**Arc-welding robot arm with a work positioner**

**Who needs it**
- Metal shops of 10 to 50 people that weld tube and frame work in batches, two shifts a day, and cannot find welders.
- Dealers sell, install and look after it, often far from our works.
- It is a six-axis welding arm on a pedestal, beside a one-axis positioner that turns the work.

**Arm**
- Reach: 2.0 m (nominal) to the wrist centre.
- Payload: 6 kg at the flange, centre of mass 150 mm ahead of it and 50 mm aside. Allow 15 kg more for feeder and hoses.
- First axis: 150° each way, at 150°/s.
- Repeatability ±0.1 mm; sealing IP65.
- At most 260 kg without its pedestal.

**Positioner**
- Fixtures and work: 500 kg together, centre of mass up to 150 mm off the turning axis.
- Room for 2.0 m of length and a swing radius of 650 mm.
- Half a turn within 3.5 s.
- Turning axis 800 to 1,000 mm above the floor, for loading while standing.

**Site and bought equipment**
- Standing area at most 3.7 × 2.0 m.
- Single-phase 220 V, 3.8 kVA. Cabinet and welding source are separate units.
- Takes a 350 A robot torch with a 28 mm cable, a four-roll feeder (four M6, 65 × 70 mm apart) and S300 spools to EN ISO 544.
- Welding current must not harm bearings or electronics.
- Every axis holds its place when power fails.
- A dealer changes any motor or belt, and resets the zeros, on site with hand tools.

**Volume, cost and means**
- 200 a year.
- Production cost €35,000, without cabinet and welding source.
- We have turning, milling up to 1.2 m of travel, grinding, sheet-metal work, welding and painting. Suppliers offer forging, all common casting processes, plastics moulding, gear cutting, heat treatment and electronics.

## Design

## What each joint must hold

Two shifts mean that static loads count against continuous torque. The payload sits 250 mm from the wrist centre and 50 mm aside, a lever of 255 mm. Link masses are estimates.

| Axis | Motor, ratio | Rated, N m | Needed, N m |
|---|---|---|---|
| J1 | 2 kW, 104.6 | 749 | turns about 150 kg m², arm stretched, at nearly 5 rad/s² |
| J2 | 2 kW, 153 | 1,169 | (46×0.34 + 35×0.93 + 16×1.48 + 3×1.89 + 6×2.09 + 15×0.71)×9.81 ≈ 990, arm stretched level |
| J3 | 1.5 kW, 81 | 309 | (6×1.28 + 3×1.08 + 16×0.67 + 35×0.12)×9.81 ≈ 250 |
| J4 | 400 W, 100 | 43, reducer's limit | 16.5 |
| J5 | 100 W, 96 | 21.5 | (6×0.255 + 3×0.05)×9.81 = 16.5 |
| J6 | 100 W, 42.3 | 10.8 | 6×9.81×0.05 = 2.9 |
| Positioner | 2 kW, 153 | 1,169 | 500×9.81×0.15 = 736 |

Fully stretched, J2 with a ratio of 121 would be about 7% over its continuous rating: 9.55×121×0.8 = 924 N m. So its reducer, and the headstock's with it, has 153: 9.55×153×0.8 = 1,169 N m. That leaves 18% for links that turn out heavier, and I still keep the outer ones light. The price is speed: at 3,000 rpm J2 turns at 117°/s.

## Four choices that set the layout

| Question | Chosen | Rejected, and why |
|---|---|---|
| Torch cable | through forearm and wrist | Outside, a 28 mm cable bent to six diameters stands 168 mm off the wrist and catches on fixtures |
| 500 kg, 2 m long | beam held at both ends | On one faceplate its centre lies 1 m out: 4.9 kN m on one bearing |
| Help for J2 | none | A gas-spring balancer frees torque, but adds cost and a wearing part for dealers |
| Weld distortion | ground fitting pieces | The 3.3 m frame exceeds our 1.2 m of milling travel; milling outside adds cost to each one |

The J2 axis stands 150 mm forward of J1, the upper arm is 810 mm long, and the wrist lies 1,000 mm ahead of J3 and 260 mm above it. Reach is 150 + 810 + √(1000² + 260²) = 1,993 mm.

The positioner's axis is 1,155 mm from J1. Work swings 650 mm and the turret with its spool sweeps about 390 mm, which leaves 115 mm.

## A shoulder with leads through its middle

The harness must rise through J1, so its motor stands beside the axis. A 26-tooth pinion drives a 74-tooth hollow gear, then a hollow cycloidal reducer of 36.75. At 3,000 rpm that gives 172°/s. J2 and J3 have motor and cycloidal reducer in line.

A dog on the turret meets a 22 mm pin at 176°. Peak torque loads the pin with 1,498 / 0.169 = 8.9 kN. The pin is soft C45, so that it bends in a crash and is renewed. With ±175° of travel there is no room for a buffer. J2 and J3 have polyurethane buffers; these soften a slow run into the stop, not one at full speed. What their blocks, lugs and screws bear then must be worked out before release.

Rated torque puts about 11 MPa on the upper arm's waist, 130 × 82 mm with 9 mm walls. Doubled at peak and trebled at a hole's edge, that makes 66 MPa, against a fatigue limit of some 180 for ductile iron, so strength is not its limit.

## A wrist with a hole through it

The cable passes a 50 mm guide tube in J4, an open channel in the forearm and the 45 mm bore of the tool flange. The wrist motors therefore lie across the forearm, above the channel. One belt drives J5's strain-wave reducer in the left fork tip. J6 takes two belts, a mitre pair and a pinion on a ring gear round the bore. That gear is split and spring-loaded, because play there would go straight to the wire.

## A beam too long for the mill

The beam is 150 × 150 × 6 mm tube. With 500 kg at mid-span over 2.61 m, M = 4,905×2.61/4 = 3.2 kN m, the stress is 20 MPa and the sag 0.7 mm. Headstock and J2 share one motor and reducer type, which saves a purchase and a spare. The tail runs in a self-aligning bearing.

The headstock's seat and the beam's pads and lugs are faced before welding. What welding leaves is measured and ground as a wedge into a ring under the reducer's mount and a plate on each beam pad.

Current returns through bare faces to a sprung copper block on the tail spindle. Laminate insulates that block from the frame, and the torch and feeder from the arm.

Left loose, the positioner could be shifted by a hard knock, and the welds with it, or tip on its 590 mm wide base. Its weight holds 659×9.81×0.295 = 1.9 kN m. But if the work's outer edge jams on something outside the frame, the headstock's doubled torque pushes there with 2,338/0.65 = 3.6 kN, up to 0.65 + √(0.89² + 0.295²) = 1.59 m from the edge on which the frame tips: 5.7 kN m. So four brackets of bent 8 mm sheet are welded to the frame's ends, and take M12 anchor studs like the pedestal's. The two on the lifting side stand 495 mm from the far edge, and hold the difference with about 3.8 kN each, which puts some 150 MPa on the brackets' bends. A jam nearer the axis pulls harder, and within about 0.4 m of it bends them: they must be made thicker, or the headstock's torque capped.

## Pieces at 200 a year

| Pieces | Material | Process, and what it asks |
|---|---|---|
| Base, turret, upper arm | ductile iron | sand cast, milled; drafted walls, cores |
| Elbow, extension, forearm, wrist housing, covers | A356 | same; iron would weigh 2.6 times as much on the long lever |
| Pedestal, frame, columns, beam, cradles | S235 | cut or sawn, welded |
| Connector box, most brackets, lids | S235 | laser, bent where needed, powder coated |
| J1 and J6 spur gears | 42CrMo4 | hobbed, teeth hardened |
| Tool flange | 42CrMo4 | turned |
| Idler and cross shafts, trunnion, cable tubes, stop pin and blocks | C45 | turned or milled |
| Stop dog | 450 HB plate | laser, reamed |
| Pulleys | 6061-T6 | turned, grooves milled |
| Insulators | phenolic laminate | milled or turned |
| Gaskets | NBR | laser; squeezed from 1.5 to 1.2 mm |

Sand patterns suit 200 a year; die-casting tools for castings this large would not pay back.

Bought: motors with brake and absolute encoder, reducers, bearings, belts, seals, torch, feeder, spool hub and toggle clamps.

## Leads and hoses

Thirteen leads run between two sealed glands, with a metre of slack coiled in the base, so J1 twists them by at most 175° a metre. Power and encoder connectors differ in size and cannot be swapped. Welding cable and gas hose are tied outside the upper arm and end at the feeder on the elbow.

## Building it and keeping it running

The pedestal comes first, then base, J1 reducer and turret as one unit, the connector box, J2 with the upper arm, the elbow, and the forearm with its finished wrist. J4's belt and welding gear follow, then the positioner, whose frame is anchored before its drive and beam go on. Four M10 threads in the foot take hoisting eyes.

Belts lie under screwed covers, and their motors or idler slide in slots. The wrist leads unplug behind the elbow; J4's belt comes off over their free ends once the torch cable is off the feeder. Pairs of 3 mm holes across each joint take a zero gauge, which isn't in the model yet; how closely it resets the zeros depends on its pins' play, still to be set.

## Check against the brief

- **Volume, 200:** met; no piece needs a high-volume tool.
- **Reach:** met as a nominal figure; 1,993 mm, 7 mm short of a full 2.0 m.
- **Payload:** met by the sums; at full stretch J2 needs about 990 N m of its rated 1,169. J3 to J6 have reserve.
- **First axis:** met, ±175° and 172°/s, in short moves above the motor's rated 2,000 rpm.
- **Repeatability:** to be tested; encoders sit only on the motors, so wind-up in belts and gears goes unmeasured. J1's spur gears alone, with 0.2 mm of play as drawn, free the wrist by 0.15 mm; the play of all axes must be added up.
- **IP65:** to be tested, arm only.
- **Arm mass:** about 230 kg estimated, to be weighed.
- **500 kg, 150 mm off axis:** torque met. With the beam's weight, the headstock bearing may also take 2.7 kN m of tilt; to be set against its maker's limit, then tested.
- **Length, swing, height:** met; 2,200 mm between pads, 767 mm to the deck, axis at 890 mm.
- **Half turn:** met, 180/70 = 2.6 s plus ramps of at most 1.22×500×0.65²/(1,169 − 736) = 0.6 s.
- **Standing area:** met, 3.46 × 1.75 m with the positioner's anchor brackets, without the hose loops and plugs on the floor.
- **Supply:** to be tested; the motors total 8.1 kW and cannot all pull fully at once, so the cabinet must cap their joint draw.
- **Torch, feeder, spool:** they fit; the cable's bend at full wrist tilt is to be tested. The flange's bore starts 44 mm from the wrist centre, so at 130° the cable bends far tighter than six diameters; J5's travel must be cut to what its maker permits.
- **Welding current:** to be tested; the beam still touches the frame through its bearings, so nothing else may join the frame to the welding return.
- **Holding without power:** missed for J4 to J6, to be tested for the rest; all seven motors have a brake, but J4 to J6 hold through belts, and a torn belt lets them drop. Their reserve at peak torque must be worked out from the belt maker's permitted pull, and a life set after which dealers renew them.
- **Dealer service:** missed; J4's belt is slow, and the arm must be propped before a motor comes out with its brake. Bolt-on locks for J2, J3 and the beam must do this, and hold twice 990, 250 and 736 N m, as people work beneath and link masses are estimates. Where they grip the castings and the column, at whatever angle a failed motor has left the axis, must be worked out; for J4 to J6, which taking off a belt also frees, the torch must first hang at its lowest.
- **Cost:** not costed; drives and castings must first be priced against the €35,000. Sand castings, the shared drive, no balancer and no large milling serve it.

## An arm that can drop

The model that follows still has no locks and no set belt life. Both hold up its release, because someone could be hurt.

design.py (build123d, millimetres) builds the pieces and their assembly, and ends with product, the parts list, where each made piece names the folder of its shop programs. Its other words: bodies: what moves as one, the first standing still; joins: how the copies of a body hold; joints: a tree, each at 0 in the pose drawn; couples: gears, screws, belts and cables; cables: drawn only; order: each copy with the way it comes from, and how far; show: about six seconds of the product at work; stands: false if it is held, hung or bolted down; mounted: what a wall, door or bench holds; yearly: how many are made in a year; spec: the ratings, loads, sizes and flows of such a product; drives: what moves each axis; tools: tool points with their payload. Part 1 of 6:

FILE: design.py
"""A six-axis hollow-wrist arc-welding robot on its pedestal, beside a headstock-tailstock positioner.

Each link has its own frame: x forward, y to the robot's left, z up, with the arm upright and the forearm level.
"""
import math
from dataclasses import dataclass, replace
from functools import cache

from build123d import *


SUBTRACT = Mode.SUBTRACT
PITCH = {3: 0.5, 4: 0.7, 5: 0.8, 6: 1, 8: 1.25, 10: 1.5, 12: 1.75, 16: 2}
CORE_HOLE = {3: 2.5, 4: 3.3, 5: 4.2, 6: 5, 8: 6.8, 10: 8.5, 12: 10.2, 16: 14}
CLEARANCE = {3: 3.4, 4: 4.5, 5: 5.5, 6: 6.6, 8: 9, 10: 11, 12: 13.5, 16: 17.5}
COUNTERBORE = {3: 6.5, 4: 8.5, 5: 9.5, 6: 11, 8: 14.5, 10: 17, 12: 20}
CAP_HEAD = {3: (5.5, 2.5), 4: (7, 3), 5: (8.5, 4), 6: (10, 5), 8: (13, 6), 10: (16, 8), 12: (18, 10), 16: (24, 14)}  # ISO 4762: head, key
HEX_HEAD = {4: (7, 2.8, 3.2), 8: (13, 5.3, 6.8), 12: (18, 7.5, 10.8), 16: (24, 10, 14.8)}  # ISO 4017 and 4032: across flats, head, nut
SET_SCREW_Z = {"J1 pinion": 240, "J4 motor pulley": 7.5, "J5 motor pulley": 13, "J5 pulley": 81, "J6 motor pulley": 7.5, "J6 pulley": 82}
PLAY, TIGHT = 0.04, 0.02  # off a pilot's diameter; on a pressed one
WIDE_PLAY, DRIVE_FIT = 0.1, 0.07  # off the spigot of a cycloidal reducer, a cap or a large flange; on a diameter that only its press fit holds
LIGHT_FIT, BEARING_FIT = 0.008, 0.01  # of ball bearings: k5 journals and N7 seats; m5 journals
SLIP_FIT = 0.01  # on the seat of a bearing's ring that must be free to slide
LEAD_IN, O_LEAD_IN = (0.4, 0.4), (1.1, 1.9)
HOLD_DOWN = (7, 13, 5)  # a hole that holds a plate on the mill: through; sunk so wide and deep
FLIP = Rot(180, 0, 0)


def toward(way, at=(0, 0, 0)):
    """A place whose z points that way."""
    z = [(way[1] == a) * (1 if way[0] == "+" else -1) for a in "XYZ"]
    return Location(Plane(at, x_dir=(0, 1, 0) if way[1] == "X" else (1, 0, 0), z_dir=z))


def polar(radius, angle):
    return radius * math.cos(math.radians(angle)), radius * math.sin(math.radians(angle))


def ring(circle, angles, z=0):
    """Places on a circle of that diameter: a count, or a list of angles."""
    return [Pos(*polar(circle / 2, a), z) for a in (angles if isinstance(angles, list) else [360 * (k + 0.5) / angles for k in range(angles)])]


def grid(xs, ys, z=0):
    return [Pos(x, y, z) for x in xs for y in ys]


def rod(d, start, end, place=Location()):
    return Solid.make_cylinder(d / 2, abs(end - start), Plane(place * Pos(0, 0, min(start, end))))


def drilled(d, deep, place, above=0):
    """A blind hole down from a place, which ends in the drill's point."""
    return Solid.revolve(sharp([(0, 0, above), (d / 2, 0, above), (d / 2, 0, -deep), (0, 0, -deep - 0.3 * d)]), 360, Axis.Z).moved(place)


def brick(xs, ys, zs):
    return Solid.make_box(*(max(v) - min(v) for v in (xs, ys, zs)), Plane((min(xs), min(ys), min(zs))))


def rounded_brick(xs, ys, zs, r):
    block = brick(xs, ys, zs)
    return block.fillet(r, block.edges())


@dataclass(frozen=True)
class Bolts:
    """A set of screws. A seat lies under a head, its z points out of the work; grip: from there to the thread."""
    m: int
    length: float
    grip: float
    seats: list

    def moved(self, place):
        return replace(self, seats=[place * s for s in self.seats])

    def flipped(self):
        return replace(self, seats=[s * FLIP for s in self.seats])

    @property
    def depth(self):
        return math.ceil(self.length - self.grip + 1.5 * PITCH[self.m])

    def clearance(self, sunk=0):
        return [rod(CLEARANCE[self.m], -self.grip, 0, s) for s in self.seats] + [rod(COUNTERBORE[self.m], 0, sunk, s) for s in self.seats if sunk]

    def tapped(self, through=0):
        end = -self.grip - (through or self.depth)
        return [rod(self.m, end, -self.grip, s) for s in self.seats] + [rod(CORE_HOLE[self.m], end - 3 * PITCH[self.m], end, s) for s in self.seats if not through]

    def threads(self, through=0):
        ends = [[(s * Pos(0, 0, -self.grip - z)).position for z in (0, through or self.depth)] for s in self.seats]
        return [{"male": False, "d": self.m, "pitch": PITCH[self.m], "from": a, "to": b} for a, b in ends]


def hull(circles, grow=0):
    """The outline round circles (x, y, r), counter-clockwise; a negative r is a hollow."""
    circles, runs, edges = [(Vector(x, y), r + grow) for x, y, r in circles], [], []
    for (a, ra), (b, rb) in zip(circles, circles[1:] + circles[:1]):
        heading = math.degrees(math.atan2((b - a).Y, (b - a).X) + math.asin((ra - rb) / (b - a).length))
        out = Vector(polar(1, heading - 90))
        runs.append((a + out * ra, b + out * rb, Vector(polar(1, heading))))
    for (start, end, way), after in zip(runs, runs[1:] + runs[:1]):
        edges.append(Edge.make_line(start, end))
        if (after[0] - end).length > 1e-6:
            edges.append(Edge.make_tangent_arc(end, way, after[0]))
    return Face(Wire(edges))


def corners(xs, ys, r):
    (x0, x1), (y0, y1) = sorted(xs), sorted(ys)
    return [(x0 + r, y0 + r, r), (x1 - r, y0 + r, r), (x1 - r, y1 - r, r), (x0 + r, y1 - r, r)]


def sharp(points):
    return Face(Wire.make_polygon([Vector(p) for p in points]))


def prism(face, start, end, place=Location()):
    return Solid.extrude(face.moved(place * Pos(0, 0, start)), Plane(place).z_dir * (end - start))


def swell(circles, levels, place=Location()):
    """A drafted body: the outline round the circles, grown by so much at each level (z, grow)."""
    return Solid.make_loft([hull(circles, grow).outer_wire().moved(place * Pos(0, 0, z)) for z, grow in levels], ruled=True)


def flow(rows, place=Location(), wall=0, draft=0):
    """A smooth body along z through rows (z, x0, x1, y0, y1, corner radius), less a wall. With draft, its y faces lean in from the middle of x."""
    wires = []
    for z, x0, x1, y0, y1, r in rows:
        lean, x = (x1 - x0) / 2 * math.tan(math.radians(draft)), (x0 + x1) / 2
        round_ = corners((x0, x1), (y0 + lean, y1 - lean), r)
        if draft:
            round_ = [round_[0], (x, y0 + r, r), *round_[1:3], (x, y1 - r, r), round_[3]]
        wires.append(hull(round_, -wall).outer_wire().moved(place * Pos(0, 0, z)))
    return Solid.make_loft(wires)


def stepped(steps, inside=False, edge=0.5):
    """The line (r, z) of steps (diameter, from, to), with a lead-in at each edge that stands out. A fourth size is a lead-in of its own at the step's end."""
    points, way = [], 1 if inside else -1
    for k, (d, start, end, *own) in enumerate(steps):
        wide, long = own[0] if own else (edge, edge)
        free = [not 0 <= j < len(steps) or (steps[j][0] - d) * way >= 3 * edge for j in (k - 1, k + 1)]
        points += [(d / 2 + way * edge, start), (d / 2, start + edge)] if free[0] else [(d / 2, start)]
        points += [(d / 2, end - long), (d / 2 + way * wide, end)] if free[1] else [(d / 2, end)]
    return points


def section(outside, inside=(), edge=0.5):
    """The half section of a turned piece about z."""
    bore = stepped(inside, True, edge) if inside else [(0, outside[0][1]), (0, outside[-1][2])]
    return sharp([(r, 0, z) for r, z in stepped(outside, False, edge) + bore[::-1]])


def seat(d, mouth, floor, place=Location(), lead=LEAD_IN):
    """The room of a bore with a lead-in at its mouth."""
    way = 1 if floor > mouth else -1
    return Solid.revolve(sharp([(0, 0, mouth), (d / 2 + lead[0], 0, mouth), (d / 2, 0, mouth + lead[1] * way), (d / 2, 0, floor), (0, 0, floor)]), 360, Axis.Z).moved(place)


def flank(module, teeth, backlash, radius):
    """Half the angle that an involute tooth of 20 degrees takes at that radius."""
    base, involute = module * teeth / 2 * math.cos(math.radians(20)), lambda a: math.tan(a) - a
    return (math.pi / 2 - backlash / module) / teeth + involute(math.radians(20)) - involute(math.acos(min(1, base / radius)))


def tooth_gaps(module, teeth, backlash, start, end):
    """The gaps of a spur gear that has a tooth on +x."""
    pitch = module * teeth / 2
    root, tip, base = pitch - 1.25 * module, pitch + 1.05 * module, pitch * math.cos(math.radians(20))
    point = lambda r, side: Vector(polar(r, 180 / teeth + side * (180 / teeth - math.degrees(flank(module, teeth, backlash, r)))))
    low, beyond = max(root, base), Vector(polar(tip + module, 180 / teeth))
    edges = [Edge.make_line(point(root, -1), point(root, 1))]
    for side in (-1, 1):
        edges += [Edge.make_three_point_arc(point(low, side), point((low + tip) / 2, side), point(tip, side)), Edge.make_line(point(tip, side), beyond)]
        edges += [Edge.make_line(point(root, side), point(low, side))] if low > root else []
    gap = prism(Face(Wire(edges)), start, end)
    return [gap.moved(Rot(0, 0, 360 * k / teeth)) for k in range(teeth)]


def pulley_d(teeth):
    """Over the teeth of an HTD 5M pulley."""
    return round(teeth * 5 / math.pi - 1.14, 1)


def groove_flank(teeth):
    """One side of the groove on +x: its floor, the two ends of its straight flank, and where the tip's radius runs out into the land."""
    r, way = pulley_d(teeth) / 2 + 0.01, Vector(polar(1, GROOVE_FLANK))
    centre, out = Vector(r - GROOVE_DEEP + GROOVE_R, 0), Vector(-way.Y, way.X)
    near = centre + out * (GROOVE_R + GROOVE_TIP)
    tip = near + way * (math.sqrt(near.dot(way) ** 2 - near.length ** 2 + (r - GROOVE_TIP) ** 2) - near.dot(way))
    return Vector(r - GROOVE_DEEP, 0), centre + out * GROOVE_R, tip - out * GROOVE_TIP, tip.normalized() * r


def grooves(teeth, start, end):
    floor, low, high, land = groove_flank(teeth)
    beyond = land + Vector(2, 0)
    side = [Edge.make_tangent_arc(floor, (0, 1, 0), low), Edge.make_line(low, high), Edge.make_tangent_arc(high, high - low, land), Edge.make_line(land, beyond), Edge.make_line(beyond, (beyond.X, 0))]
    groove = prism(Face(Wire(side + [edge.moved(FLIP) for edge in side])), start, end)
    return [groove.moved(Rot(0, 0, 360 * k / teeth)) for k in range(teeth)]


@dataclass(frozen=True)
class Strip:
    """Bent sheet, whose middle runs through the path's points in the xy plane of a place, and which is wide along that place's z."""
    path: list
    thick: float
    radius: float  # inside the bends
    span: tuple
    place: Location

    def legs(self):
        """Start, end and direction of each flat."""
        points = [Vector(p) for p in self.path]
        ways = [(b - a).normalized() for a, b in zip(points, points[1:])]
        backs = [0, *((self.radius + self.thick / 2) * math.tan(math.radians(a.get_angle(b)) / 2) for a, b in zip(ways, ways[1:])), 0]
        return [(points[k] + w * backs[k], points[k + 1] - w * backs[k + 1], w) for k, w in enumerate(ways)]

    def solid(self):
        sides = [[(a + Vector(-w.Y, w.X) * off, b + Vector(-w.Y, w.X) * off, w) for a, b, w in self.legs()] for off in (self.thick / 2, -self.thick / 2)]
        edges = [Edge.make_line(sides[0][0][0], sides[1][0][0]), Edge.make_line(sides[0][-1][1], sides[1][-1][1])]
        for legs in sides:
            edges += [Edge.make_line(a, b) for a, b, _ in legs] + [Edge.make_tangent_arc(b, w, after[0]) for (_, b, w), after in zip(legs, legs[1:])]
        return prism(Face(Wire(edges)), *self.span, self.place)


def on_rim(circles, inset, near):
    """The places, so far inside an outline, that lie nearest to those points."""
    line = hull(circles, -inset).outer_wire()
    return [Pos(*(round(v, 1) for v in line.closest_points(Vertex(*p, 0))[0])) for p in near]


SIDE = toward("-Y")  # a view from the robot's right: x forward, y up, z out to the right
ALONG = toward("+X")  # a view from ahead: x to the left, y up, z forward

# ---- The axes
PEDESTAL_HIGH = 500
SHOULDER_OUT, SHOULDER_HIGH = 150, 395
UPPER_ARM_LONG, ELBOW_HIGH, FOREARM_LONG, FLANGE_OUT = 810, 260, 1000, 100
POSE = {"J1": 1, "J2": -15, "J3": 10, "J4": -7, "J5": 62.5, "J6": 0, "positioner": 0}  # from the upright pose; J2, J3 and J5 count forward and down
RANGE = {"J1": (-175, 175), "J2": (-60, 175), "J3": (-170, 85), "J4": (-150, 150), "J5": (-105, 130), "J6": (-220, 220), "positioner": (-180, 180)}
POSITIONER_AT = (1155, 40, 890)  # the middle of the beam

BASE = Pos(0, 0, PEDESTAL_HIGH) * Rot(0, 0, -90)
TURRET = BASE * Rot(0, 0, POSE["J1"])
ARM = TURRET * Pos(SHOULDER_OUT, 0, SHOULDER_HIGH) * Rot(0, POSE["J2"], 0)
ELBOW = ARM * Pos(0, 0, UPPER_ARM_LONG) * Rot(0, POSE["J3"], 0)
FOREARM = ELBOW * Pos(FOREARM_LONG, 0, ELBOW_HIGH) * Rot(POSE["J4"], 0, 0)
WRIST = FOREARM * Rot(0, POSE["J5"], 0)
BEAM = Pos(*POSITIONER_AT)
FRAME = Pos(*POSITIONER_AT[:2], 0)


# ---- Bought drives: AC servo motors with brake and absolute encoder, each from its mounting face, shaft along +z
@dataclass(frozen=True)
class Servo:
    frame: int
    long: int
    flange: int
    spigot: tuple  # diameter, height
    shaft: tuple  # diameter, length
    key: tuple  # width, and its top from the axis; a width of 0 is a flat
    bolts: Bolts
    watts: int
    torque: float
    grams: int


SERVO_130 = Servo(130, 200, 12, (110, 5), (22, 55), (6, 13.5), Bolts(8, 25, 12, ring(145, 4, -12)).flipped(), 2000, 9.55, 11500)
SERVO_110 = Servo(110, 155, 10, (95, 5), (19, 55), (6, 12), Bolts(8, 25, 10, ring(130, 4, -10)).flipped(), 1500, 4.77, 7000)
SERVO_60 = Servo(60, 150, 7, (50, 3), (14, 30), (5, 9), Bolts(4, 14, 7, ring(70, 4, -7)).flipped(), 400, 1.27, 1900)
SERVO_40 = Servo(40, 98, 5, (30, 2.5), (8, 25), (0, 3.5), Bolts(3, 8, 5, ring(46, 4, -5)).flipped(), 100, 0.32, 700)


@dataclass(frozen=True)
class Cycloid:
    """A cycloidal reducer, from the shoulder of its case, output toward +z."""
    case: list
    output: tuple  # diameter, face
    motor_back: int  # to the motor's face
    case_bolts: Bolts
    output_bolts: Bolts
    servo: Servo
    ratio: int
    rated: int
    grams: int


def groups(circle, spread, z):
    return ring(circle, [a + b for a in (90, 210, 330) for b in (-spread, 0, spread)], z)


BIG_CYCLOID = Cycloid([(180, -20, 0), (222, 0, 56)], (170, 63), 45, Bolts(10, 60, 42, ring(200, 16, 42)),
                      Bolts(12, 50, 28, groups(128, 19, 91) + ring(84, [90, 210, 330], 91)), SERVO_130, 153, 1200, 14000)
SMALL_CYCLOID = Cycloid([(160, -22, 0), (190, 0, 20), (158, 20, 36)], (140, 43), 68, Bolts(8, 35, 20, ring(175, 16, 20)),
                        Bolts(10, 40, 20, groups(104, 20, 63)), SERVO_110, 81, 412, 9300)
INPUT_GEAR_D, PILOT_DEEP = 40, 4
O_RING_CORD, O_GROOVE, FACE_RING = 2.5, (2, 3.4), 48  # a groove's depth and width; the ring round the bore of a reducer's output
MOTOR_CORD, MOTOR_SEAL = 2, (3.2, 2.7)  # the ring on a motor's spigot lies in a step so much wider, and so deep
GASKET_THICK, GASKET_GAP = 1.5, 1.2  # as cut, and as squeezed
COVER_BOSS = (7.2, -4), (7.7, 10)  # inside a cast cover, round each sunk screw: radius, and height over the screw's seat, at both ends of its draft
GROOVE_DEEP, GROOVE_R, GROOVE_FLANK, GROOVE_TIP, BELT_BACK = 2.2, 1.6, 6, 0.5, 1.7  # HTD 5M: a round floor, flanks that open by 6 degrees, and rounded tips

# ---- Pedestal
FLOOR_PLATE, FLOOR_THICK, ANCHOR_HIGH = 600, 15, 55
ANCHORS = [Pos(a * x, b * y, FLOOR_THICK) for x, y in ((200, 265), (265, 200)) for a in (1, -1) for b in (1, -1)]
POST, POST_WALL, TOP_PLATE, TOP_THICK = 200, 8, 330, 22  # the top plate is faced first, and is bolted to a thick jig plate while it is welded on
PLATE_CORNER = 18  # cut off the floor plate and the top plate
GUSSET = [(0, 0), (115, 0), (115, 12), (22, 305), (0, 305)]
GUSSET_THICK = 20
TOP_HOLD_DOWNS = grid((-70, 70), (-70, 70))

# ---- Base
FOOT, FOOT_CORNER, FOOT_THICK, BASE_HIGH = 290, 34, 22, 120
BASE_CONE, BASE_ROOM = (272, 256), (240, 222, 104)  # diameters at foot and top; the room's, and its ceiling
FOOT_BOLTS = Bolts(12, 40, 22.5, [Pos(a * x, b * y, 22.5) for x, y in ((92, 125), (125, 92)) for a in (1, -1) for b in (1, -1)])
# The arm is hoisted by four slings, from eye bolts DIN 580 M10 in these threads to one hook 2000 above its foot; any two of them bear 340 kg.
# Folded (J2 35 back, J3 85 down), its centre of mass lies 500 up and 35 off the axis, where the slings are 88 off it each way
LIFTING_HOLES = Bolts(10, 17, 0, grid((-116, 116), (-116, 116), 20))
BASE_DOWEL, BASE_DOWELS = (10, 20), grid((0,), (-131, 131))  # they set the robot on its pedestal
# The cables' duct is cast on behind the base. It carries the stop pin, and ends in a milled flange for the connector box
DUCT_X, DUCT_FLANGE, DUCT_HIGH, DUCT_WALL = -198, (15, 98, 116), 94, 9  # the flange: thickness, half its width, height
DUCT = [(-185, -75, 10), (-150, -75, 10), (-100, -48, 10), (-100, 48, 10), (-150, 75, 10), (-185, 75, 10)]
DUCT_OPENING = corners((-84, 84), (26, 100), 10)  # in the gasket and the box
# The stop pin is soft, and is renewed after a crash. It stands the drive's peak of 8.9 kN; at 28 kN it bends above its seat, and takes up the arm's 550 J in 32 degrees.
# The dog meets its blade at 176.1 degrees. A set screw on a flat holds it, with the blade square
STOP_PIN_AT, STOP_PIN, STOP_BLADE, STOP_FLAT = Pos(-169, 0, 64), (22, 74), (10, 14), (9.5, 8, 20)  # the blade: thick, high; the flat: from the axis, from, to
STOP_PIN_BLANK = [(STOP_PIN[0] - PLAY, 0, STOP_PIN[1])], []
STOP_SCREW = Bolts(6, 16, 0, [STOP_PIN_AT * toward("-X", (-STOP_FLAT[0] - 16, 0, sum(STOP_FLAT[1:]) / 2))])
# The connector box is welded from a front plate, two bent shells and a frame
BOX_SIZE, BOX_FRONT, BOX_FRAME, BOX_RIM = (250, 136, 112), 4, 6, 15  # wide, high, deep
BOX = toward("-X", (DUCT_X - GASKET_GAP, 0, BOX_SIZE[1] / 2)) * Rot(0, 0, 180)  # x to the right, y up, z out of the box
BOX_OUTLINE = corners((-BOX_SIZE[0] / 2, BOX_SIZE[0] / 2), (-BOX_SIZE[1] / 2, BOX_SIZE[1] / 2), 6)
BOX_OPENING = corners((BOX_RIM - BOX_SIZE[0] / 2, BOX_SIZE[0] / 2 - BOX_RIM), (BOX_RIM - BOX_SIZE[1] / 2, BOX_SIZE[1] / 2 - BOX_RIM), 6)
BOX_SHELL = Strip([(a * (BOX_SIZE[0] / 2 - 3), b * (BOX_SIZE[1] / 2 - 3)) for a, b in ((-1, 0), (-1, -1), (1, -1), (1, 0))], 2, 3, (BOX_FRONT, BOX_SIZE[2] - BOX_FRAME), Location())
BOX_BOLTS = Bolts(5, 12, GASKET_GAP + BOX_FRONT, [toward("-X", (DUCT_X - GASKET_GAP - BOX_FRONT, y, z)) for y in (-89, -30, 30, 89) for z in (20, 107)])  # a straight driver reaches them through the frame
PANEL, PANEL_THICK = BOX * Pos(0, 0, BOX_SIZE[2] + GASKET_GAP), 4
PANEL_BOLTS = Bolts(5, 12, GASKET_GAP + PANEL_THICK, grid((-117, -39, 39, 117), (-60, 60), PANEL_THICK) + grid((-117, 117), (0,), PANEL_THICK))
# Heavy connectors, 57 over their levers: size 10 B for power and 6 B for the encoders, so that neither plug fits the other's socket. Each: length of its cut-out, pitch of its screws
SOCKETS, SOCKET_SIZES, SOCKET_WIDE = [Pos(80, 0, PANEL_THICK), Pos(14, 0, PANEL_THICK)], [(60, 83), (48, 70)], 35
SOCKET_BOLTS = [Bolts(4, 8, 4, grid((-16, 16), (-pitch / 2, pitch / 2), 4)) for _, pitch in SOCKET_SIZES]
# Two split glands seal and clamp the harness, one on the duct's flange and one on the turret; each has an O-ring on its spigot, in a milled bore.
# Between them a metre of harness, greased, lies in a slack turn in the base, so that J1 twists it by 175 degrees a metre, of the 180 that robot cable bears
GLAND_D, GLAND_HIGH, GLAND_SPIGOT, GLAND_SEAL_Z = 62, 16, (52, 8), -4.5
GLAND_BOLTS = Bolts(5, 10, 4, grid((-34, 34), (0,), 4))
GLAND_HOLES = [(10, 0, 5.5), (6.5, 9, 8.5), (10, 0, -5.5), (6.5, 9, -8.5), (8, 8.5, 0), (5, -8.5, 7), (6, -7.5, 0), (5, -8.5, -7),
               (4.5, 3, 13.5), (4.5, -4.5, 12.5), (4.5, 3, -13.5), (4.5, -4.5, -12.5), (3.5, -13.5, 0)]  # power and encoder of J1 to J6, then earth: the thickest lie in the middle
BASE_GLAND = toward("-X", (DUCT_X, -50, 58)) * Rot(0, 0, -135)
BUTTRESS = ((143, 50, 12), (130, 32, BASE_HIGH - 1))  # out, half its width, height: at foot and top
BUTTRESS_LEAN = math.degrees(math.atan2(BUTTRESS[0][0] - BUTTRESS[1][0], BUTTRESS[1][2] - BUTTRESS[0][2]))
ZERO_PLATE, ZERO_PLATE_AT = (44, 20, 3), Pos(BUTTRESS[1][0], 0, BUTTRESS[1][2]) * Rot(0, 90 - BUTTRESS_LEAN, 0) * Pos(19, 0, 0)  # its notch points at the stop dog when J1 is at zero
ZERO_PLATE_BOLTS = Bolts(5, 10, ZERO_PLATE[2], grid((-8, 12), (0,), ZERO_PLATE[2]))
# The cells and their board come out of the connector plate on a lid of their own
CELL_LID_AT, CELL_LID, CELL_WINDOW = Pos(-66, 0, PANEL_THICK + GASKET_GAP), corners((-44, 44), (-55, 55), 6), corners((-32, 32), (-48, 48), 4)
CELL_LID_BOLTS = Bolts(4, 12, GASKET_GAP + PANEL_THICK, grid((-38, 38), (-45, 0, 45), PANEL_THICK))
BOARD_AT, BOARD_SIZE, BOARD_THICK, STANDOFF = Pos(0, 25, 0), (56, 38), 1.6, 8
BOARD_BOLTS = Bolts(3, 6, BOARD_THICK, grid((-23.5, 23.5), (-14.5, 14.5), BOARD_THICK))
CELLS_AT, CELL = Pos(0, -19.5, 0) * FLIP, (14.5, 50)  # two ER14505 cells
EARTH_SCREW = Bolts(5, 10, 1, [toward("-X", (DUCT_X - 1, 0, 34))])  # on bare metal inside the connector box
CLIP_THICK = 0.8
CLIP_HIGH = GASKET_GAP + CELL[0] + CLIP_THICK / 2  # it presses the cells into a self-adhesive rubber pad
CLIP = Strip([(-30, 0.4), (-14.95, 0.4), (-14.95, CLIP_HIGH), (14.95, CLIP_HIGH), (14.95, 0.4), (30, 0.4)], CLIP_THICK, 1, (-12, 12), SIDE)
CLIP_BOLTS = Bolts(4, 5, CLIP_THICK, grid((-24, 24), (0,), CLIP_THICK))

# ---- J1: hollow cycloidal reducer, its carrier on the base and its case under the turret
J1_CARRIER_Z, TURRET_Z, J1_SPIGOT = 133, 195, (199, 8)
J1_CASE = [(252, 134, TURRET_Z), (J1_SPIGOT[0] - WIDE_PLAY, TURRET_Z, TURRET_Z + J1_SPIGOT[1])]
J1_CARRIER_D, J1_PILOT, J1_BORE, J1_RATIO = 176, (110, 5), 65, 36.75
J1_CARRIER_BOLTS = Bolts(12, 45, 27, ring(142, 9, 106)).flipped()
J1_CASE_BOLTS = Bolts(10, 75, 61, ring(232, [180 + 360 * k / 14 for k in range(1, 14)], 134)).flipped()
J1_MODULE, CENTRE_TEETH, PINION_TEETH, J1_BACKLASH = 2, 74, 26, 0.1
J1_MOTOR_X, J1_PAD_Z, J1_GEAR_Z = -J1_MODULE * (CENTRE_TEETH + PINION_TEETH) / 2, 262, (208, 226)
CENTRE_GEAR = [(80 - PLAY, 204, J1_GEAR_Z[0]), (J1_MODULE * (CENTRE_TEETH + 2), *J1_GEAR_Z), (86, J1_GEAR_Z[1], 230), (80 + LIGHT_FIT, 230, 240)], [(70, 204, 240)]
CENTRE_SEAT = 100  # H7. The 6816 is the centre gear's second bearing; it slides into this seat, and centres the reducer before that is screwed down
CENTRE_BOLTS = Bolts(5, 20, 12, ring(102, 6, 220))
J1_PINION = [(J1_MODULE * (PINION_TEETH + 2), 207, 228), (40, 228, 252)], [(SERVO_130.shaft[0], 207, 252)]
J1_TUBE = [(69, 122, 128), (J1_BORE + DRIVE_FIT, 128, 160), (J1_BORE - 0.02, 160, 251, (0.6, 1.5))], [(57.5, 122, 150), (59, 150, 251)]
J1_LINER = [(57, 119, 150), (59 - 0.2, 150, 231), (59 + DRIVE_FIT, 231, 251)], [(50, 119, 251)]  # it stands on a shoulder in the tube, and keeps the harness off the steel
LINER_EDGE = 1.5
J1_MOTOR = toward("-Z", (J1_MOTOR_X, 0, J1_PAD_Z))

# ---- Turret
TURRET_DISC = [(0, TURRET_Z), (141, TURRET_Z), (141, 211), (136, 215), (130, 215), (130, 230), (124, 236), (112, 238), (108, 248), (98, 254), (0, 254)]
TURRET_GLAND, GLAND_BOSS_D = Pos(0, 0, J1_PAD_Z - 1) * Rot(0, 0, 90), 92
HOOD_R, HOOD_WALL, HOOD_Y, HOOD_RING_Y, HOOD_ROUND = 131, 13, (-92, 48), 12, 5
HOOD = [(SHOULDER_OUT, SHOULDER_HIGH, HOOD_R), (66, 226, 16), (118, 226, 16)]
HOOD_LUG = (113, 137), (HOOD_Y[0], -72), (514, 540)  # on the hood's rim, for a dial gauge; a screw keeps its thread clean
HOOD_SCREW = Bolts(4, 8, 0, [Pos(sum(HOOD_LUG[0]) / 2, sum(HOOD_LUG[1]) / 2, HOOD_LUG[2][1])])
J2_SEAT_Y, MOTOR_SEAT_D = -70, 184
J2_PLACE = toward("-Y", (SHOULDER_OUT, J2_SEAT_Y, SHOULDER_HIGH))
DOG_X, DOG_THICK = 163, 12
# Two shoulder screws ISO 7379 fit reamed holes in the dog and the turret: the dog's tip has 0.1 of play, and each screw takes 50 of the 80 kN that would shear it
DOG_SHOULDER, DOG_HEAD = (12, 30), (18, 9, 6)  # diameter, length; diameter, height, key
DOG_BOLTS = Bolts(10, 46, DOG_SHOULDER[1] + 1, [toward("+X", (DOG_X + DOG_THICK, y, 226)) for y in (-28, 28)])
DOG = [(-6, 126), (6, 126), (6, 140), (19, 144), (19, 203), (42, 211), (42, 240), (-42, 240), (-42, 211), (-19, 203), (-19, 144), (-6, 140)]
EYE_AT = toward("-Y", (-30, -146, 210))  # this eye takes the hoses' ties; the arm is hoisted by its foot
EYE_BOLT = Bolts(10, 17, 0, [EYE_AT])
SPOOL_PAD_Y, SPOOL_X, BRACKET_THICK = 146, 40, 8
SPOOL_BOLTS = Bolts(10, 25, BRACKET_THICK, [toward("+Y", (SPOOL_X + x, SPOOL_PAD_Y + BRACKET_THICK, 214)) for x in (-18, 18)])
J1_PORTS, J2_PORTS = grid((-15,), (-68, 68), TURRET_DISC[-1][1]), [Pos(SHOULDER_OUT, -46, SHOULDER_HIGH + HOOD_R - 2)]  # grease in and out
TOOLING_HOLES = [Pos(*polar(132, a), 0) for a in (-64, 116)]


@dataclass(frozen=True)
class Stop:
    """A steel block, let into a pocket of one link. At each end of the range it meets a buffer on a cast lug of the other."""
    radius: int
    angle: int
    across: int
    bolts: Bolts
    range: tuple
    lug: tuple  # from, to along the axis
    buffer: int  # its middle along the axis

    def outline(self, grow=0):
        return hull(corners((-STOP_WIDE / 2, STOP_WIDE / 2), (-self.across / 2, self.across / 2), 3.5), grow)

    def ends(self):
        """The block's angle at each lug, and on which side of it the lug stands."""
        return (self.angle - self.range[0] + OVERRUN, 1), (self.angle - self.range[1] - OVERRUN, -1)


STOP_WIDE, STOP_HIGH, STOP_SUNK, STOP_PLAY, OVERRUN = 22, 34, 6, 0.05, 2  # the overrun: degrees past the range
BUFFER, STOP_LUG, LUG_DRAFT = (18, 20, 10), (20, 28, 4), 1 / 55  # a lug: radial, across, and how far it stands inside the block's radius
J2_STOP = Stop(125, 90, 44, Bolts(10, 45, 29, grid((0,), (-11.5, 11.5), 29 - STOP_SUNK)), RANGE["J2"], (J2_SEAT_Y, 44), 34)
J3_STOP = Stop(110, 10, 34, Bolts(8, 45, 29, grid((0,), (-8.5, 8.5), 29 - STOP_SUNK)), RANGE["J3"], (104, 156), 117)

# ---- Upper arm: rows (z, x0, x1, y0, y1, corner radius)
ARM_ROWS = [(0, -100, 100, -202, -140, 14), (90, -93, 93, -228, -146, 16), (180, -77, 77, -250, -168, 19), (270, -68, 68, -259, -177, 20), (360, -65, 65, -260, -178, 20),
            (450, -64, 64, -256, -174, 20), (540, -65, 65, -248, -166, 20), (630, -69, 69, -236, -155, 19), (720, -78, 78, -217, -146, 17), (810, -86, 86, -194, -144, 14)]
ARM_WALL, POCKET_FLOOR_Y = 9, -163
ARM_FLAT_Y = -257  # the crest of the bow is flat, to lie on the mill's table
LOWER_HUB, UPPER_HUB = (208, -129, -206), (180, -137, -198)  # diameter, inner and outer face
LOWER_POCKET = [(0, 0, 83), (36, 140, 14), (-36, 140, 14)]
UPPER_POCKET = [(0, UPPER_ARM_LONG, 68), (-24, 625, 14), (24, 625, 14)]
J2_ON_ARM = toward("-Y", (0, J2_SEAT_Y, 0))
J3_SEAT_Y, J3_MOTOR_ROOM = -98, 154
J3_PLACE = toward("-Y", (0, J3_SEAT_Y, 0))
J3_ON_ARM = Pos(0, 0, UPPER_ARM_LONG) * J3_PLACE * Rot(0, 0, 180)
J2_BLOCK = toward("+Y", (0, LOWER_HUB[1], 0)) * Rot(0, 0, -J2_STOP.angle) * Pos(J2_STOP.radius, 0, 0)
J3_BLOCK = J3_PLACE * Rot(0, 0, J3_STOP.angle) * Pos(J3_STOP.radius, 0, 0)
J3_LUGS = toward("-Y", (0, 0, UPPER_ARM_LONG))
ARM_EARTH = replace(EARTH_SCREW, seats=[toward("-Y", (-52, POCKET_FLOOR_Y - 1, 30))])  # on bare metal in the lower pocket
TIE_HOLES = grid((-32, 32), (210, 590))  # for the ties of the welding hoses and the harness
CLIP_HOLES = [Pos(0, 172), Pos(-12, 235), Pos(-12, 545), Pos(0, 595)]  # M5, for the user's cable clips
ARM_RIBS = [[(side * 22, 640, 3), (side * 10, 738, 3)] for side in (1, -1)]  # in the upper pocket
HUB_BOSS, SCREW_RECESS_R = (26, 22, 4), 11.5  # radius at its foot and its top, and height; round each screw of a group
GREASE_PLUGS = [SIDE * Pos(0, z, HUB_BOSS[2] - POCKET_FLOOR_Y) for z in (0, UPPER_ARM_LONG)]  # each opens into its reducer's bore
J3_PORTS = [J3_PLACE * toward("-X", (-96, 0, -36))]

# ---- Elbow and J4
NECK_ROWS = [(-25, -50, 88, -94, -34, 16), (30, -45, 122, -93, -32, 20), (85, 8, 160, -85, 2, 24), (140, 66, 198, -68, 44, 26), (195, 104, 208, -60, 54, 26)]
BELLY, BELLY_ROUND, ELBOW_WALL = ((96, 216), (-75, 66), (128, 272)), 34, 9
BARREL_BLEND, NECK_BLEND, HUB_BLEND = 10, 12, 4
BARREL_D, BARREL_X, J4_SEAT_X, BELT_FLOOR_X = 166, (90, 245), 220, 122
J4_MOTOR_AT = (120, ELBOW_HIGH - 33)  # y, z
BELT_CASE = [(0, ELBOW_HIGH, BARREL_D / 2), (J4_MOTOR_AT[0] + 44, J4_MOTOR_AT[1] - 27, 18), (J4_MOTOR_AT[0] + 44, J4_MOTOR_AT[1] + 27, 18)]
BELT_ROOM = [(0, ELBOW_HIGH, 70), *((y, z, r - 9) for y, z, r in BELT_CASE[1:])]
REAR_THICK = 5
REAR_X = BARREL_X[0] - GASKET_GAP - REAR_THICK
REAR_BOLTS = Bolts(4, 14, REAR_THICK + GASKET_GAP,
                   [toward("-X", (REAR_X, p.position.X, p.position.Y)) for p in on_rim(BELT_CASE, 5, [(-60, 320), (-60, 200), (40, 335), (40, 180), (115, 300), (115, 175), (180, 268), (180, 186)])])
SIDE_BOX = [(162, 184, 38), (202, 240, 20), (202, 285, 20), (124, 285, 20), (124, 240, 20)]
SIDE_BOX_Y, HARNESS_AT, HARNESS_HOLE = -92, (162, 186), 42
SIDE_BOLTS = Bolts(4, 16, 9, [SIDE * p * Pos(0, 0, 9 - SIDE_BOX_Y) for p in on_rim(SIDE_BOX, 4.5, [(220, 302), (106, 302), (212, 205), (114, 205)])])
LEAD_HOLE, LEAD_HOLE_D = toward("+Y", (166, 72, 165)), 28
FEEDER_PAD_Z, FEEDER_Z = 125, 195
FEEDER_INSULATOR, BUSH = ((-248, -135), (-88, 8), (FEEDER_Z - 6, FEEDER_Z)), ([(9, -7.8, -3), (22, -3, 0)], [(6.4, -7.8, 0)])  # they keep the welding voltage off the arm
WIDE_WASHER = {6: (6.4, 18, 1.6), 8: (8.4, 23, 4)}  # ISO 7093, and DIN 6340
FEEDER_SEAT_Z = FEEDER_INSULATOR[2][0]
FEEDER_BRACKET = Strip([(-15, FEEDER_PAD_Z + 2.5), (-122, FEEDER_PAD_Z + 2.5), (-122, FEEDER_SEAT_Z - 2.5), (-250, FEEDER_SEAT_Z - 2.5)], 5, 6, (-10, 90), SIDE)
FEEDER_PAD_BOLTS = Bolts(8, 20, 5, grid((-85, -35), (-75, -25), FEEDER_PAD_Z + 5))
FEEDER_GRIP = FEEDER_Z - FEEDER_SEAT_Z + FEEDER_BRACKET.thick - BUSH[0][1][1] + WIDE_WASHER[6][2]
FEEDER_BOLTS = Bolts(6, 25, FEEDER_GRIP, grid((-230, -165), (-75, -5), FEEDER_Z - FEEDER_GRIP)).flipped()  # under its steel washer, 6 kN put 33 MPa on a bush's laminate
CLAMP_PAD_Z = ELBOW_HIGH + 92
CLAMP_PAD_HOLES = Bolts(6, 10, 0, grid((162, 188), (0,), CLAMP_PAD_Z))  # for the user's cable clamp
# The leads of J5 and J6 are plugged behind the elbow, so that the J4 belt can be changed, and again under the left cover, where the motors' flying leads end
PLUG_BLOCK, PLUG_ROWS = (36, 44, 14), (-17, -8, 8, 17)
PLUG_BLOCK_BOLTS = Bolts(4, 20, PLUG_BLOCK[2], grid((-10, 10), (0,), PLUG_BLOCK[2]))
ELBOW_PLUGS = toward("-X", (REAR_X, 95, 228))
ZERO_TAB, J4_TAB_Y = (10, 24, 2), -86  # black plates, whose notch shows the zero of J4 and J5 to the eye
J4_TAB = toward("-Y", (BARREL_X[1] - 6, J4_TAB_Y, ELBOW_HIGH))
J4_PLACE = toward("+X", (0, 0, ELBOW_HIGH))  # z is the elbow's x
J4_CASE, J4_OUTPUT_D, J4_FACE_X, J4_RATIO = [(122 - PLAY, 182, J4_SEAT_X), (142, J4_SEAT_X, 238)], 108, 249, 50
J4_CASE_BOLTS = Bolts(5, 30, 18, ring(132, 12, 238))
J4_OUTPUT_BOLTS = Bolts(6, 80, 67, ring(95, 8, 182)).flipped()
J4_TEETH, J4_BELT_WIDE, J4_PLATE, J4_PLATE_THICK = (25, 50), 12, (96, 70), 8  # the plate and its motor are bedded in flange sealant
J4_MOTOR = toward("-X", (BELT_FLOOR_X, *J4_MOTOR_AT))
J4_PLATE_BOLTS = Bolts(5, 16, J4_PLATE_THICK, grid((-40, 40), (-22, 22), J4_PLATE_THICK))
JACK_SCREW = Bolts(4, 20, 14, [J4_MOTOR * Pos(J4_PLATE[0] / 2 + 14, 0, J4_PLATE_THICK / 2) * Rot(0, 90, 0)])  # draws the belt tight
J4_SMALL_PULLEY = [(26, 4, 11), (44, 11, 13), (pulley_d(J4_TEETH[0]), 13, 26)], [(SERVO_60.shaft[0], 4, 26)]
J4_BIG_PULLEY = [(pulley_d(J4_TEETH[1]), 96, 109), (84, 109, 111), (74, 111, 122), (60 - PLAY, 122, 125)], [(56, 96, 125)]
BELT_FLANGE = (84, 56, 95, 96)  # the large pulley's outer flange: diameter, bore, from, to
J4_PULLEY_BOLTS = Bolts(4, 35, 27, ring(66, 6, BELT_FLANGE[2])).flipped()
# The steel guide tube is pressed into the reducer's output and turns with the forearm, 1 clear of the wave generator's bore all round.
# Its rear end runs in a lip seal, which shuts the belt room. The seal's holder is centred on the tube and then screwed tight
J4_BORE_D, J4_SEAL, GUIDE_SEAT = 55, (53, 68, 10), (72, 238)  # the seat in the output: diameter, floor
GUIDE_TUBE = [(J4_SEAL[0], REAR_X - 13, GUIDE_SEAT[1]), (GUIDE_SEAT[0] + DRIVE_FIT, GUIDE_SEAT[1], J4_FACE_X)], [(50, REAR_X - 13, J4_FACE_X)]
SEAL_HOLDER = [(90, REAR_X - 19, REAR_X)], [(49, REAR_X - 19, REAR_X - 14), (J4_SEAL[0] + 0.6, REAR_X - 14, REAR_X - J4_SEAL[2]), (J4_SEAL[1], REAR_X - J4_SEAL[2], REAR_X)]
SEAL_HOLDER_BOLTS = Bolts(4, 20, 15, ring(79, 4, REAR_X - 15)).flipped()

# ---- Extension and forearm, from the wrist centre: rows (x, y0, y1, z0, z1, corner radius)
EXTENSION_X, EXTENSION_WALL = (BARREL_X[1] + 1 - FOREARM_LONG, -560), 7
EXTENSION_ROWS = [(-738, -75, 75, -75, 75, 73), (-695, -73, 73, -71, 72, 60), (-650, -70, 70, -63, 66, 42), (-605, -68, 68, -57, 63, 29), (-560, -68, 68, -55, 63, 24)]
FORE_NECK_ROWS = [(-560, -68, 68, -55, 63, 24), (-520, -68, 68, -55, 64, 23), (-480, -69, 69, -55, 69, 20), (-440, -71, 71, -54, 74, 16)]
EXTENSION_TAB = toward("-Y", (EXTENSION_X[0] + 9, -80, 0))
JOINT_BOLTS = Bolts(6, 35, 20, ring(70, 8, EXTENSION_X[1] - 20)).flipped().moved(ALONG)
DOWEL, DOWELS, CABLE_BORE = (8, 16), [toward("+X", (EXTENSION_X[1], y, 0)) for y in (-50, 50)], 54
FORE_SIDE = [(-436, -42, 14), (-390, 24, 80), (-215, -222, -200), (-95, -128, -100), (-5, -6, 40), (28, -24, 20), (26, 28, 22), (-200, -324, 400), (-430, 58, 20)]
FORE_OUTLINE = {-1: FORE_SIDE, 1: [*FORE_SIDE[:5], (7, -7, 40), (7, 9, 40), *FORE_SIDE[7:]]}  # the left tine has a round nose
FORE_HALF, FORE_RIM, COVER_Y = 76, 9, 97
CHANNEL_HALF, CHANNEL_TOP, FORK_HALF, BAY_PAD_Y, BAY_FRONT_Y = 46, 10, 63, 55, 70
MOTOR_BAY, HATCH = corners((-434, -222), (16, 68), 5), corners((-432, -374), (24, 62), 5)  # the hatch opens the bay to the left cover
FOREARM_PLUGS = toward("+Y", (-385, BAY_PAD_Y - 2, -8))
# Holes through both walls of the channel hold the casting on the mill; afterwards they are tapped and plugged
WALL_PLUGS = {way: Bolts(8, 8, 0, [toward(way, (x, side * (BAY_PAD_Y - 1), z)) for x, z in ((-412, -34), (-180, 2))]) for side, way in ((1, "+Y"), (-1, "-Y"))}
J5_TAB = Pos(48, -FORE_HALF, 2) * Rot(0, 0, -math.degrees(math.atan(1.4 / FORE_HALF))) * toward("+X", (0, 6.5, 0))
COVER_HOLES = [(-370, 80), (-235, 80), (-93, 70), (42, 45), (43, -39), (-93, -30), (-235, -25), (-370, -55), (-450, 15)]  # each at the nearest place on the rim
COVER_BOLTS = {side: Bolts(4, 16, 9, [toward(way, (p.position.X, side * (FORE_HALF + 9), p.position.Y)) for p in on_rim(FORE_OUTLINE[side], 4.5, COVER_HOLES)])
               for side, way in ((1, "+Y"), (-1, "-Y"))}
J5_MOTOR, J6_MOTOR = toward("+Y", (-332, BAY_PAD_Y, 45)), toward("-Y", (-400, -BAY_PAD_Y, 45))
IDLER = toward("-Y", (-244.5, -BAY_PAD_Y, 32))  # the intermediate bearing seat
PLATE_THICK, SLIDE = 4, 2
PLATE_BOLTS = Bolts(4, 12, PLATE_THICK, [Pos(-29, 0, PLATE_THICK), *grid((29,), (-13, 13), PLATE_THICK)])
IDLER_BOLTS = Bolts(4, 12, PLATE_THICK, [Pos(39, 0, PLATE_THICK), *grid((-39,), (-6, 6), PLATE_THICK)])
J5_TEETH, J6_TEETH, WRIST_BELT_WIDE = (20, 24), (14, 40), 9
# Each belt has a flange at both edges: the inner on one pulley, the outer on the other.
J5_MOTOR_PULLEY = [(20, 8, 19), (35, 19, 21), (pulley_d(J5_TEETH[0]), 21, 31)], [(8, 8, 31)]
J5_PULLEY = [(pulley_d(J5_TEETH[1]), 76, 86), (41, 86, 87.5)], [(8, 76, 87.5)]

J6_MOTOR_PULLEY = [(25, 4.5, 10.5), (pulley_d(J6_TEETH[0]), 10.5, 20.5)], [(8, 4.5, 20.5)]
IDLER_PULLEY = [(11, 4, 9.5), (pulley_d(J6_TEETH[1]), 9.5, 20.5), (66, 20.5, 22), (pulley_d(J6_TEETH[0]), 22, 32.5)], [(8 - TIGHT, 4, 32.5)]
SEAT_BOSS = [(27, -24, 0)], [(22 - LIGHT_FIT, -24, -17), (19, -17, -3), (22 - LIGHT_FIT, -3, PLATE_THICK)]  # for two 608 bearings
IDLER_SHAFT = [(11, -26, -24), (8 + LIGHT_FIT, -24, 32)], []
J6_PULLEY = [(pulley_d(J6_TEETH[1]), 77.5, 88), (66, 88, 89.5)], [(8 + TIGHT, 77.5, 89.5)]  # it slides off its key, to free the trunnion's screws
J6_KEY, J6_KEY_Z = (2, 4.8), (77, 87)  # a square key: width, and its top from the axis; from, to

# ---- Wrist, from its centre: x along J6. LEFT and SIDE lie on the J5 axis
LEFT = toward("+Y")
CHEEK_IN, LEFT_CHEEK_Y, RIGHT_CHEEK_Y, LAYSHAFT_Y = 24, 37, 61, -42
CHEEK_SEAT_D = 60
# J5: a cup-type strain wave unit of size 17. Its output is screwed on from inside the cup, before the wave generator goes in
J5_CASE, J5_OUTPUT_D, J5_RATIO, J5_BORE = [(63 - PLAY, 39, 62), (79, 62, 69)], 50, 80, 63
J5_CUP, J5_CAM, J5_INPUT_COVER = (44, 47, 68.5), (42, 60, 68), (62, 69, 75)  # diameter, from, to
J5_SHAFT, J5_FLAT = (8 - SLIP_FIT, J5_PULLEY[0][0][1], 87), 3.5  # its input shaft of 8 h6: diameter, from, to; the flat for the pulley's set screw, from the axis
J5_CASE_BOLTS, J5_COVER_BOLTS = Bolts(4, 14, 7, ring(71, 8, 69)), Bolts(3, 8, 3, ring(53, 4, 72))
J5_OUTPUT_BOLTS = Bolts(5, 20, 12, ring(19, 6, J5_CUP[1]))
RING_D, RING_X, LOBE_R = 104, (43, 83), 51
HEXAGON = [(*polar(LOBE_R, 60 * k), 7.5) for k in range(6)]
CAP_BOLTS = Bolts(4, 12, 4, ring(2 * LOBE_R, [60 * k for k in range(6)], RING_X[1] + 4))
ROLLER_BEARING = (60, 90, 68, 81)  # bore, outside, from, to
CAP_GAP = 0.15  # the cap presses on the bearing's outer ring before it meets the housing; flange sealant fills the gap
WRIST_CAP = [(90 - WIDE_PLAY, 81, RING_X[1] + CAP_GAP), (2 * LOBE_R + 15, RING_X[1] + CAP_GAP, 90.5), (90, 90.5, 94.5)], [(77, 81, 85), (80, 85, 94.5)]
REAR_SEAL, REAR_SEAL_X = (50, 58, 4), 50
TOOL_FLANGE = ([(REAR_SEAL[0], 44, 55), (54 + DRIVE_FIT, 55, 63.9), (56 - PLAY, 63.9, 68), (60 + TIGHT, 68, 81), (70, 81, FLANGE_OUT), (55 - 0.02, FLANGE_OUT, 103)],
               [(45, 44, 103)])  # locates on 55 h7 or 45 H7, and on a dowel of 4
TORCH_BOLTS = Bolts(4, 16, 8, ring(62, [60 * k for k in range(6)], FLANGE_OUT + 8))
TORCH_X = FLANGE_OUT + 14  # an insulating flange keeps the welding voltage off the wrist; no screw or dowel reaches through it
TORCH_INSULATOR = [(76, FLANGE_OUT, TORCH_X), (50 - WIDE_PLAY, TORCH_X, TORCH_X + 3)], [(55 + PLAY, FLANGE_OUT, 103.5), (40, 103.5, TORCH_X + 3)]
TORCH_MOUNT_BOLTS = Bolts(5, 16, 8, ring(64, [30, 150, 210, 330], TORCH_X + 8))
TORCH_DOWEL, TORCH_DOWELS = (4, 8), ring(62, [15], FLANGE_OUT) + ring(62, [195], TORCH_X)
J6_MODULE, RING_TEETH, LAY_TEETH, J6_BACKLASH = 0.8, 88, 17, 0.05
RING_GEAR = [(J6_MODULE * (RING_TEETH + 2), 55, 63.9)], [(54, 55, 63.9)]
# The ring gear is split: six springs turn its loose half against the pinion's other flank with 2.8 N m, which leaves no backlash
SCISSOR_GEAR, SCISSOR_TURN = ([(RING_GEAR[0][0][0], 63.95, 67.95)], [(56, 63.95, 67.95)]), 0.07  # each half stands so many degrees off the middle
GEAR_SPRING = (0.5, 3, 9, 12)  # wire, outside, fitted, free
GEAR_SPRINGS = [Rot(0, 0, 60 * k) * Pos(30.6, 0, (RING_GEAR[0][0][2] + SCISSOR_GEAR[0][0][1]) / 2) for k in range(6)]
SPRING_POCKET = (3.1, 1.6, 0.8)  # wide, deep in each half, corner radius
# Two coiled pins in the ring gear stand in wider holes of the loose half, and keep it wound: off the pinion, its teeth are 0.23 out of place. A drift in one pair of holes
# winds it while the first pin is driven into the other. The pinion's teeth are pointed by 0.4 a side, and draw it that far as they enter
GEAR_PIN, GEAR_PIN_HOLE, GEAR_PINS = (2, 12), 2.4, ring(62, [30, 210], 61.5)
TOOTH_LEAD = (4.7, 28)  # a V runs out through each of the pinion's gaps: the radius where it starts, and half its angle on the end face
LAYSHAFT = [(8 + LIGHT_FIT, 9, 20), (10 + BEARING_FIT, 20, 48), (11.5, 48, 54.5), (J6_MODULE * (LAY_TEETH + 2), 54.5, 67.5)], []
LAY_SPACER = [(14, 28, 40)], [(10.2, 28, 40)]
LAY = toward("+X", (0, LAYSHAFT_Y, 0))
MITRE_TEETH, MITRE_BACK = 24, 20  # module 1; from the apex to the hub's back
MITRE_BACKLASH, SHIM = 0.015, 0.5  # off each tooth. Each mitre gear is set by a shim, picked in steps of 0.02
LAY_FLOOR_X, PINION_ROOM = 48 + SHIM, (18, 68.5)
CROSS_PIN, CROSS_PIN_AT = (3, 16), toward("+X", (0, 0, 16.5))  # through each mitre gear's hub and its shaft
LAY_PHASE, MITRE_PHASE = Rot(0, 0, 180 / LAY_TEETH), Rot(0, 0, 180 / MITRE_TEETH)  # half a tooth
# The trunnion is a cartridge, screwed to the right cheek. The cross shaft runs in it, and beyond the mitre gear in the cheek's inner wall
TRUNNION = [(30 - PLAY, 56, RIGHT_CHEEK_Y), (45 + BEARING_FIT, RIGHT_CHEEK_Y, 70), (49, 70, 73), (26, 73, 76)], [(22 - LIGHT_FIT, 56, 69.5), (16, 69.5, 71), (18, 71, 76)]
CROSS_SEAL = (8, 18, 5)  # in the trunnion's nose, on the cross shaft: it keeps the grease off the belt
TRUNNION_BOLTS = Bolts(3, 20, 12, ring(38, [a + b for a in (90, 270) for b in (-35, 0, 35)], 73))
TINE_SEAT, MITRE_ROOM, INNER_BEARING_Y, INNER_BOSS = 58 + SLIP_FIT, (27, 38), 23.5, (26, 19)  # of the 6809; diameter, from; of the 688; diameter, from
# Grease goes in above and out below: one pair of ports for the mitre gears, and one for the ring gear and the crossed roller bearing
J6_PORTS = Bolts(6, 6, 0, [toward(way, (x, y, side * z)) for side, way in ((1, "+Z"), (-1, "-Z")) for x, y, z in ((12, -35, 24), (60, 0, RING_D / 2 - 0.5))])
CROSS_SHAFT = [(8 - SLIP_FIT, INNER_BEARING_Y, 30), (8 + LIGHT_FIT, 30, 89.5)], []

# ---- Torch and seam sensor
NECK_D, NECK_BEND_X, NECK_ANGLE, NOZZLE_LONG = 22, 395, 22, 180
NOZZLE = Pos(NECK_BEND_X, 0, 0) * Rot(0, NECK_ANGLE, 0)  # x along the nozzle
CLAMP_X, CLAMP_Y, CLAMP_HALF = (335, 370), (-25, 27), 24
CLAMP_BOLTS = Bolts(5, 30, 18, [Pos((CLAMP_X[0] + CLAMP_X[1]) / 2, y, 17.5) for y in (-17, 17)])
SWIVEL_BOLTS = Bolts(4, 12, 3, [toward("+Y", (x, CLAMP_Y[1] + 3, 12)) for x in (CLAMP_X[0] + 7, CLAMP_X[1] - 7)])
SENSOR = (-62, 30), (38, 104), (14, 52)  # in the nozzle's frame
SENSOR_BOLTS = Bolts(4, 10, 3, grid((-26, 4), (46, 98), SENSOR[2][1] + 3))
SENSOR_BRACKET = Strip([(CLAMP_Y[1] + 1.5, -24), (CLAMP_Y[1] + 1.5, SENSOR[2][1] + 1.5), (SENSOR[1][1] + 1, SENSOR[2][1] + 1.5)], 3, 3, (-62, 11), ALONG)
BRACKET_CORNERS = [(-62, 14), (-33, 44), (-33, 60), (-62, 60)], [(-22, -24), (11, -24), (11, 20)]  # cut off, they leave a slanting leg
SHIELD = Strip([(14, SENSOR[1][0] - 1), (44, SENSOR[1][0] - 1), (120, SENSOR[1][0] - 9)], 2, 2, (10, 48), Location())
SHIELD_SLOT, SENSOR_PLUG = [(18, 0, 5), (62, 0, 5)], toward("-X", (SENSOR[0][0], sum(SENSOR[1]) / 2 + 8, sum(SENSOR[2]) / 2))
SHIELD_BOLTS = Bolts(3, 8, 2, [toward("-Y", (22, SENSOR[1][0] - 2, z)) for z in (22, 38)])

# ---- Wire spool, along its axis from the bracket
SPOOL = toward("+Y", (SPOOL_X, 203, 388))
SPOOL_BRACKET = Strip([(SPOOL_PAD_Y + 4, 196), (SPOOL_PAD_Y + 4, 270), (SPOOL.position.Y - 4, 330), (SPOOL.position.Y - 4, 438)], BRACKET_THICK, 10, (SPOOL_X - 35, SPOOL_X + 35), ALONG)
SPOOL_COVER_D, SPOOL_COVER_WIDE = 318, 132
SPOOL_D, SPOOL_BORE, SPOOL_Z, DRIVE_PIN = 300, 52, (14, 117), Pos(44.5, 0, 0)  # S300 to EN ISO 544: 103 wide, a bore of 50.5 to 53, a driving hole of 10
# A round steel nut, locked on the spindle's stud, clamps the brake's sleeve and keeps the hub on. The lid only lies on it, under a knurled nut
RETAINER = (42, SPOOL_COVER_WIDE - 13, SPOOL_COVER_WIDE - 3)  # diameter, from, to
HUB_D, HUB_END, BRAKE = 50, 127, ([(36, 9, RETAINER[1])], [(25.1, 9, RETAINER[1])])
WIRE_OUTLET = Pos(0, 0, 46) * Rot(0, 0, -68) * ALONG  # out through the cover's wall
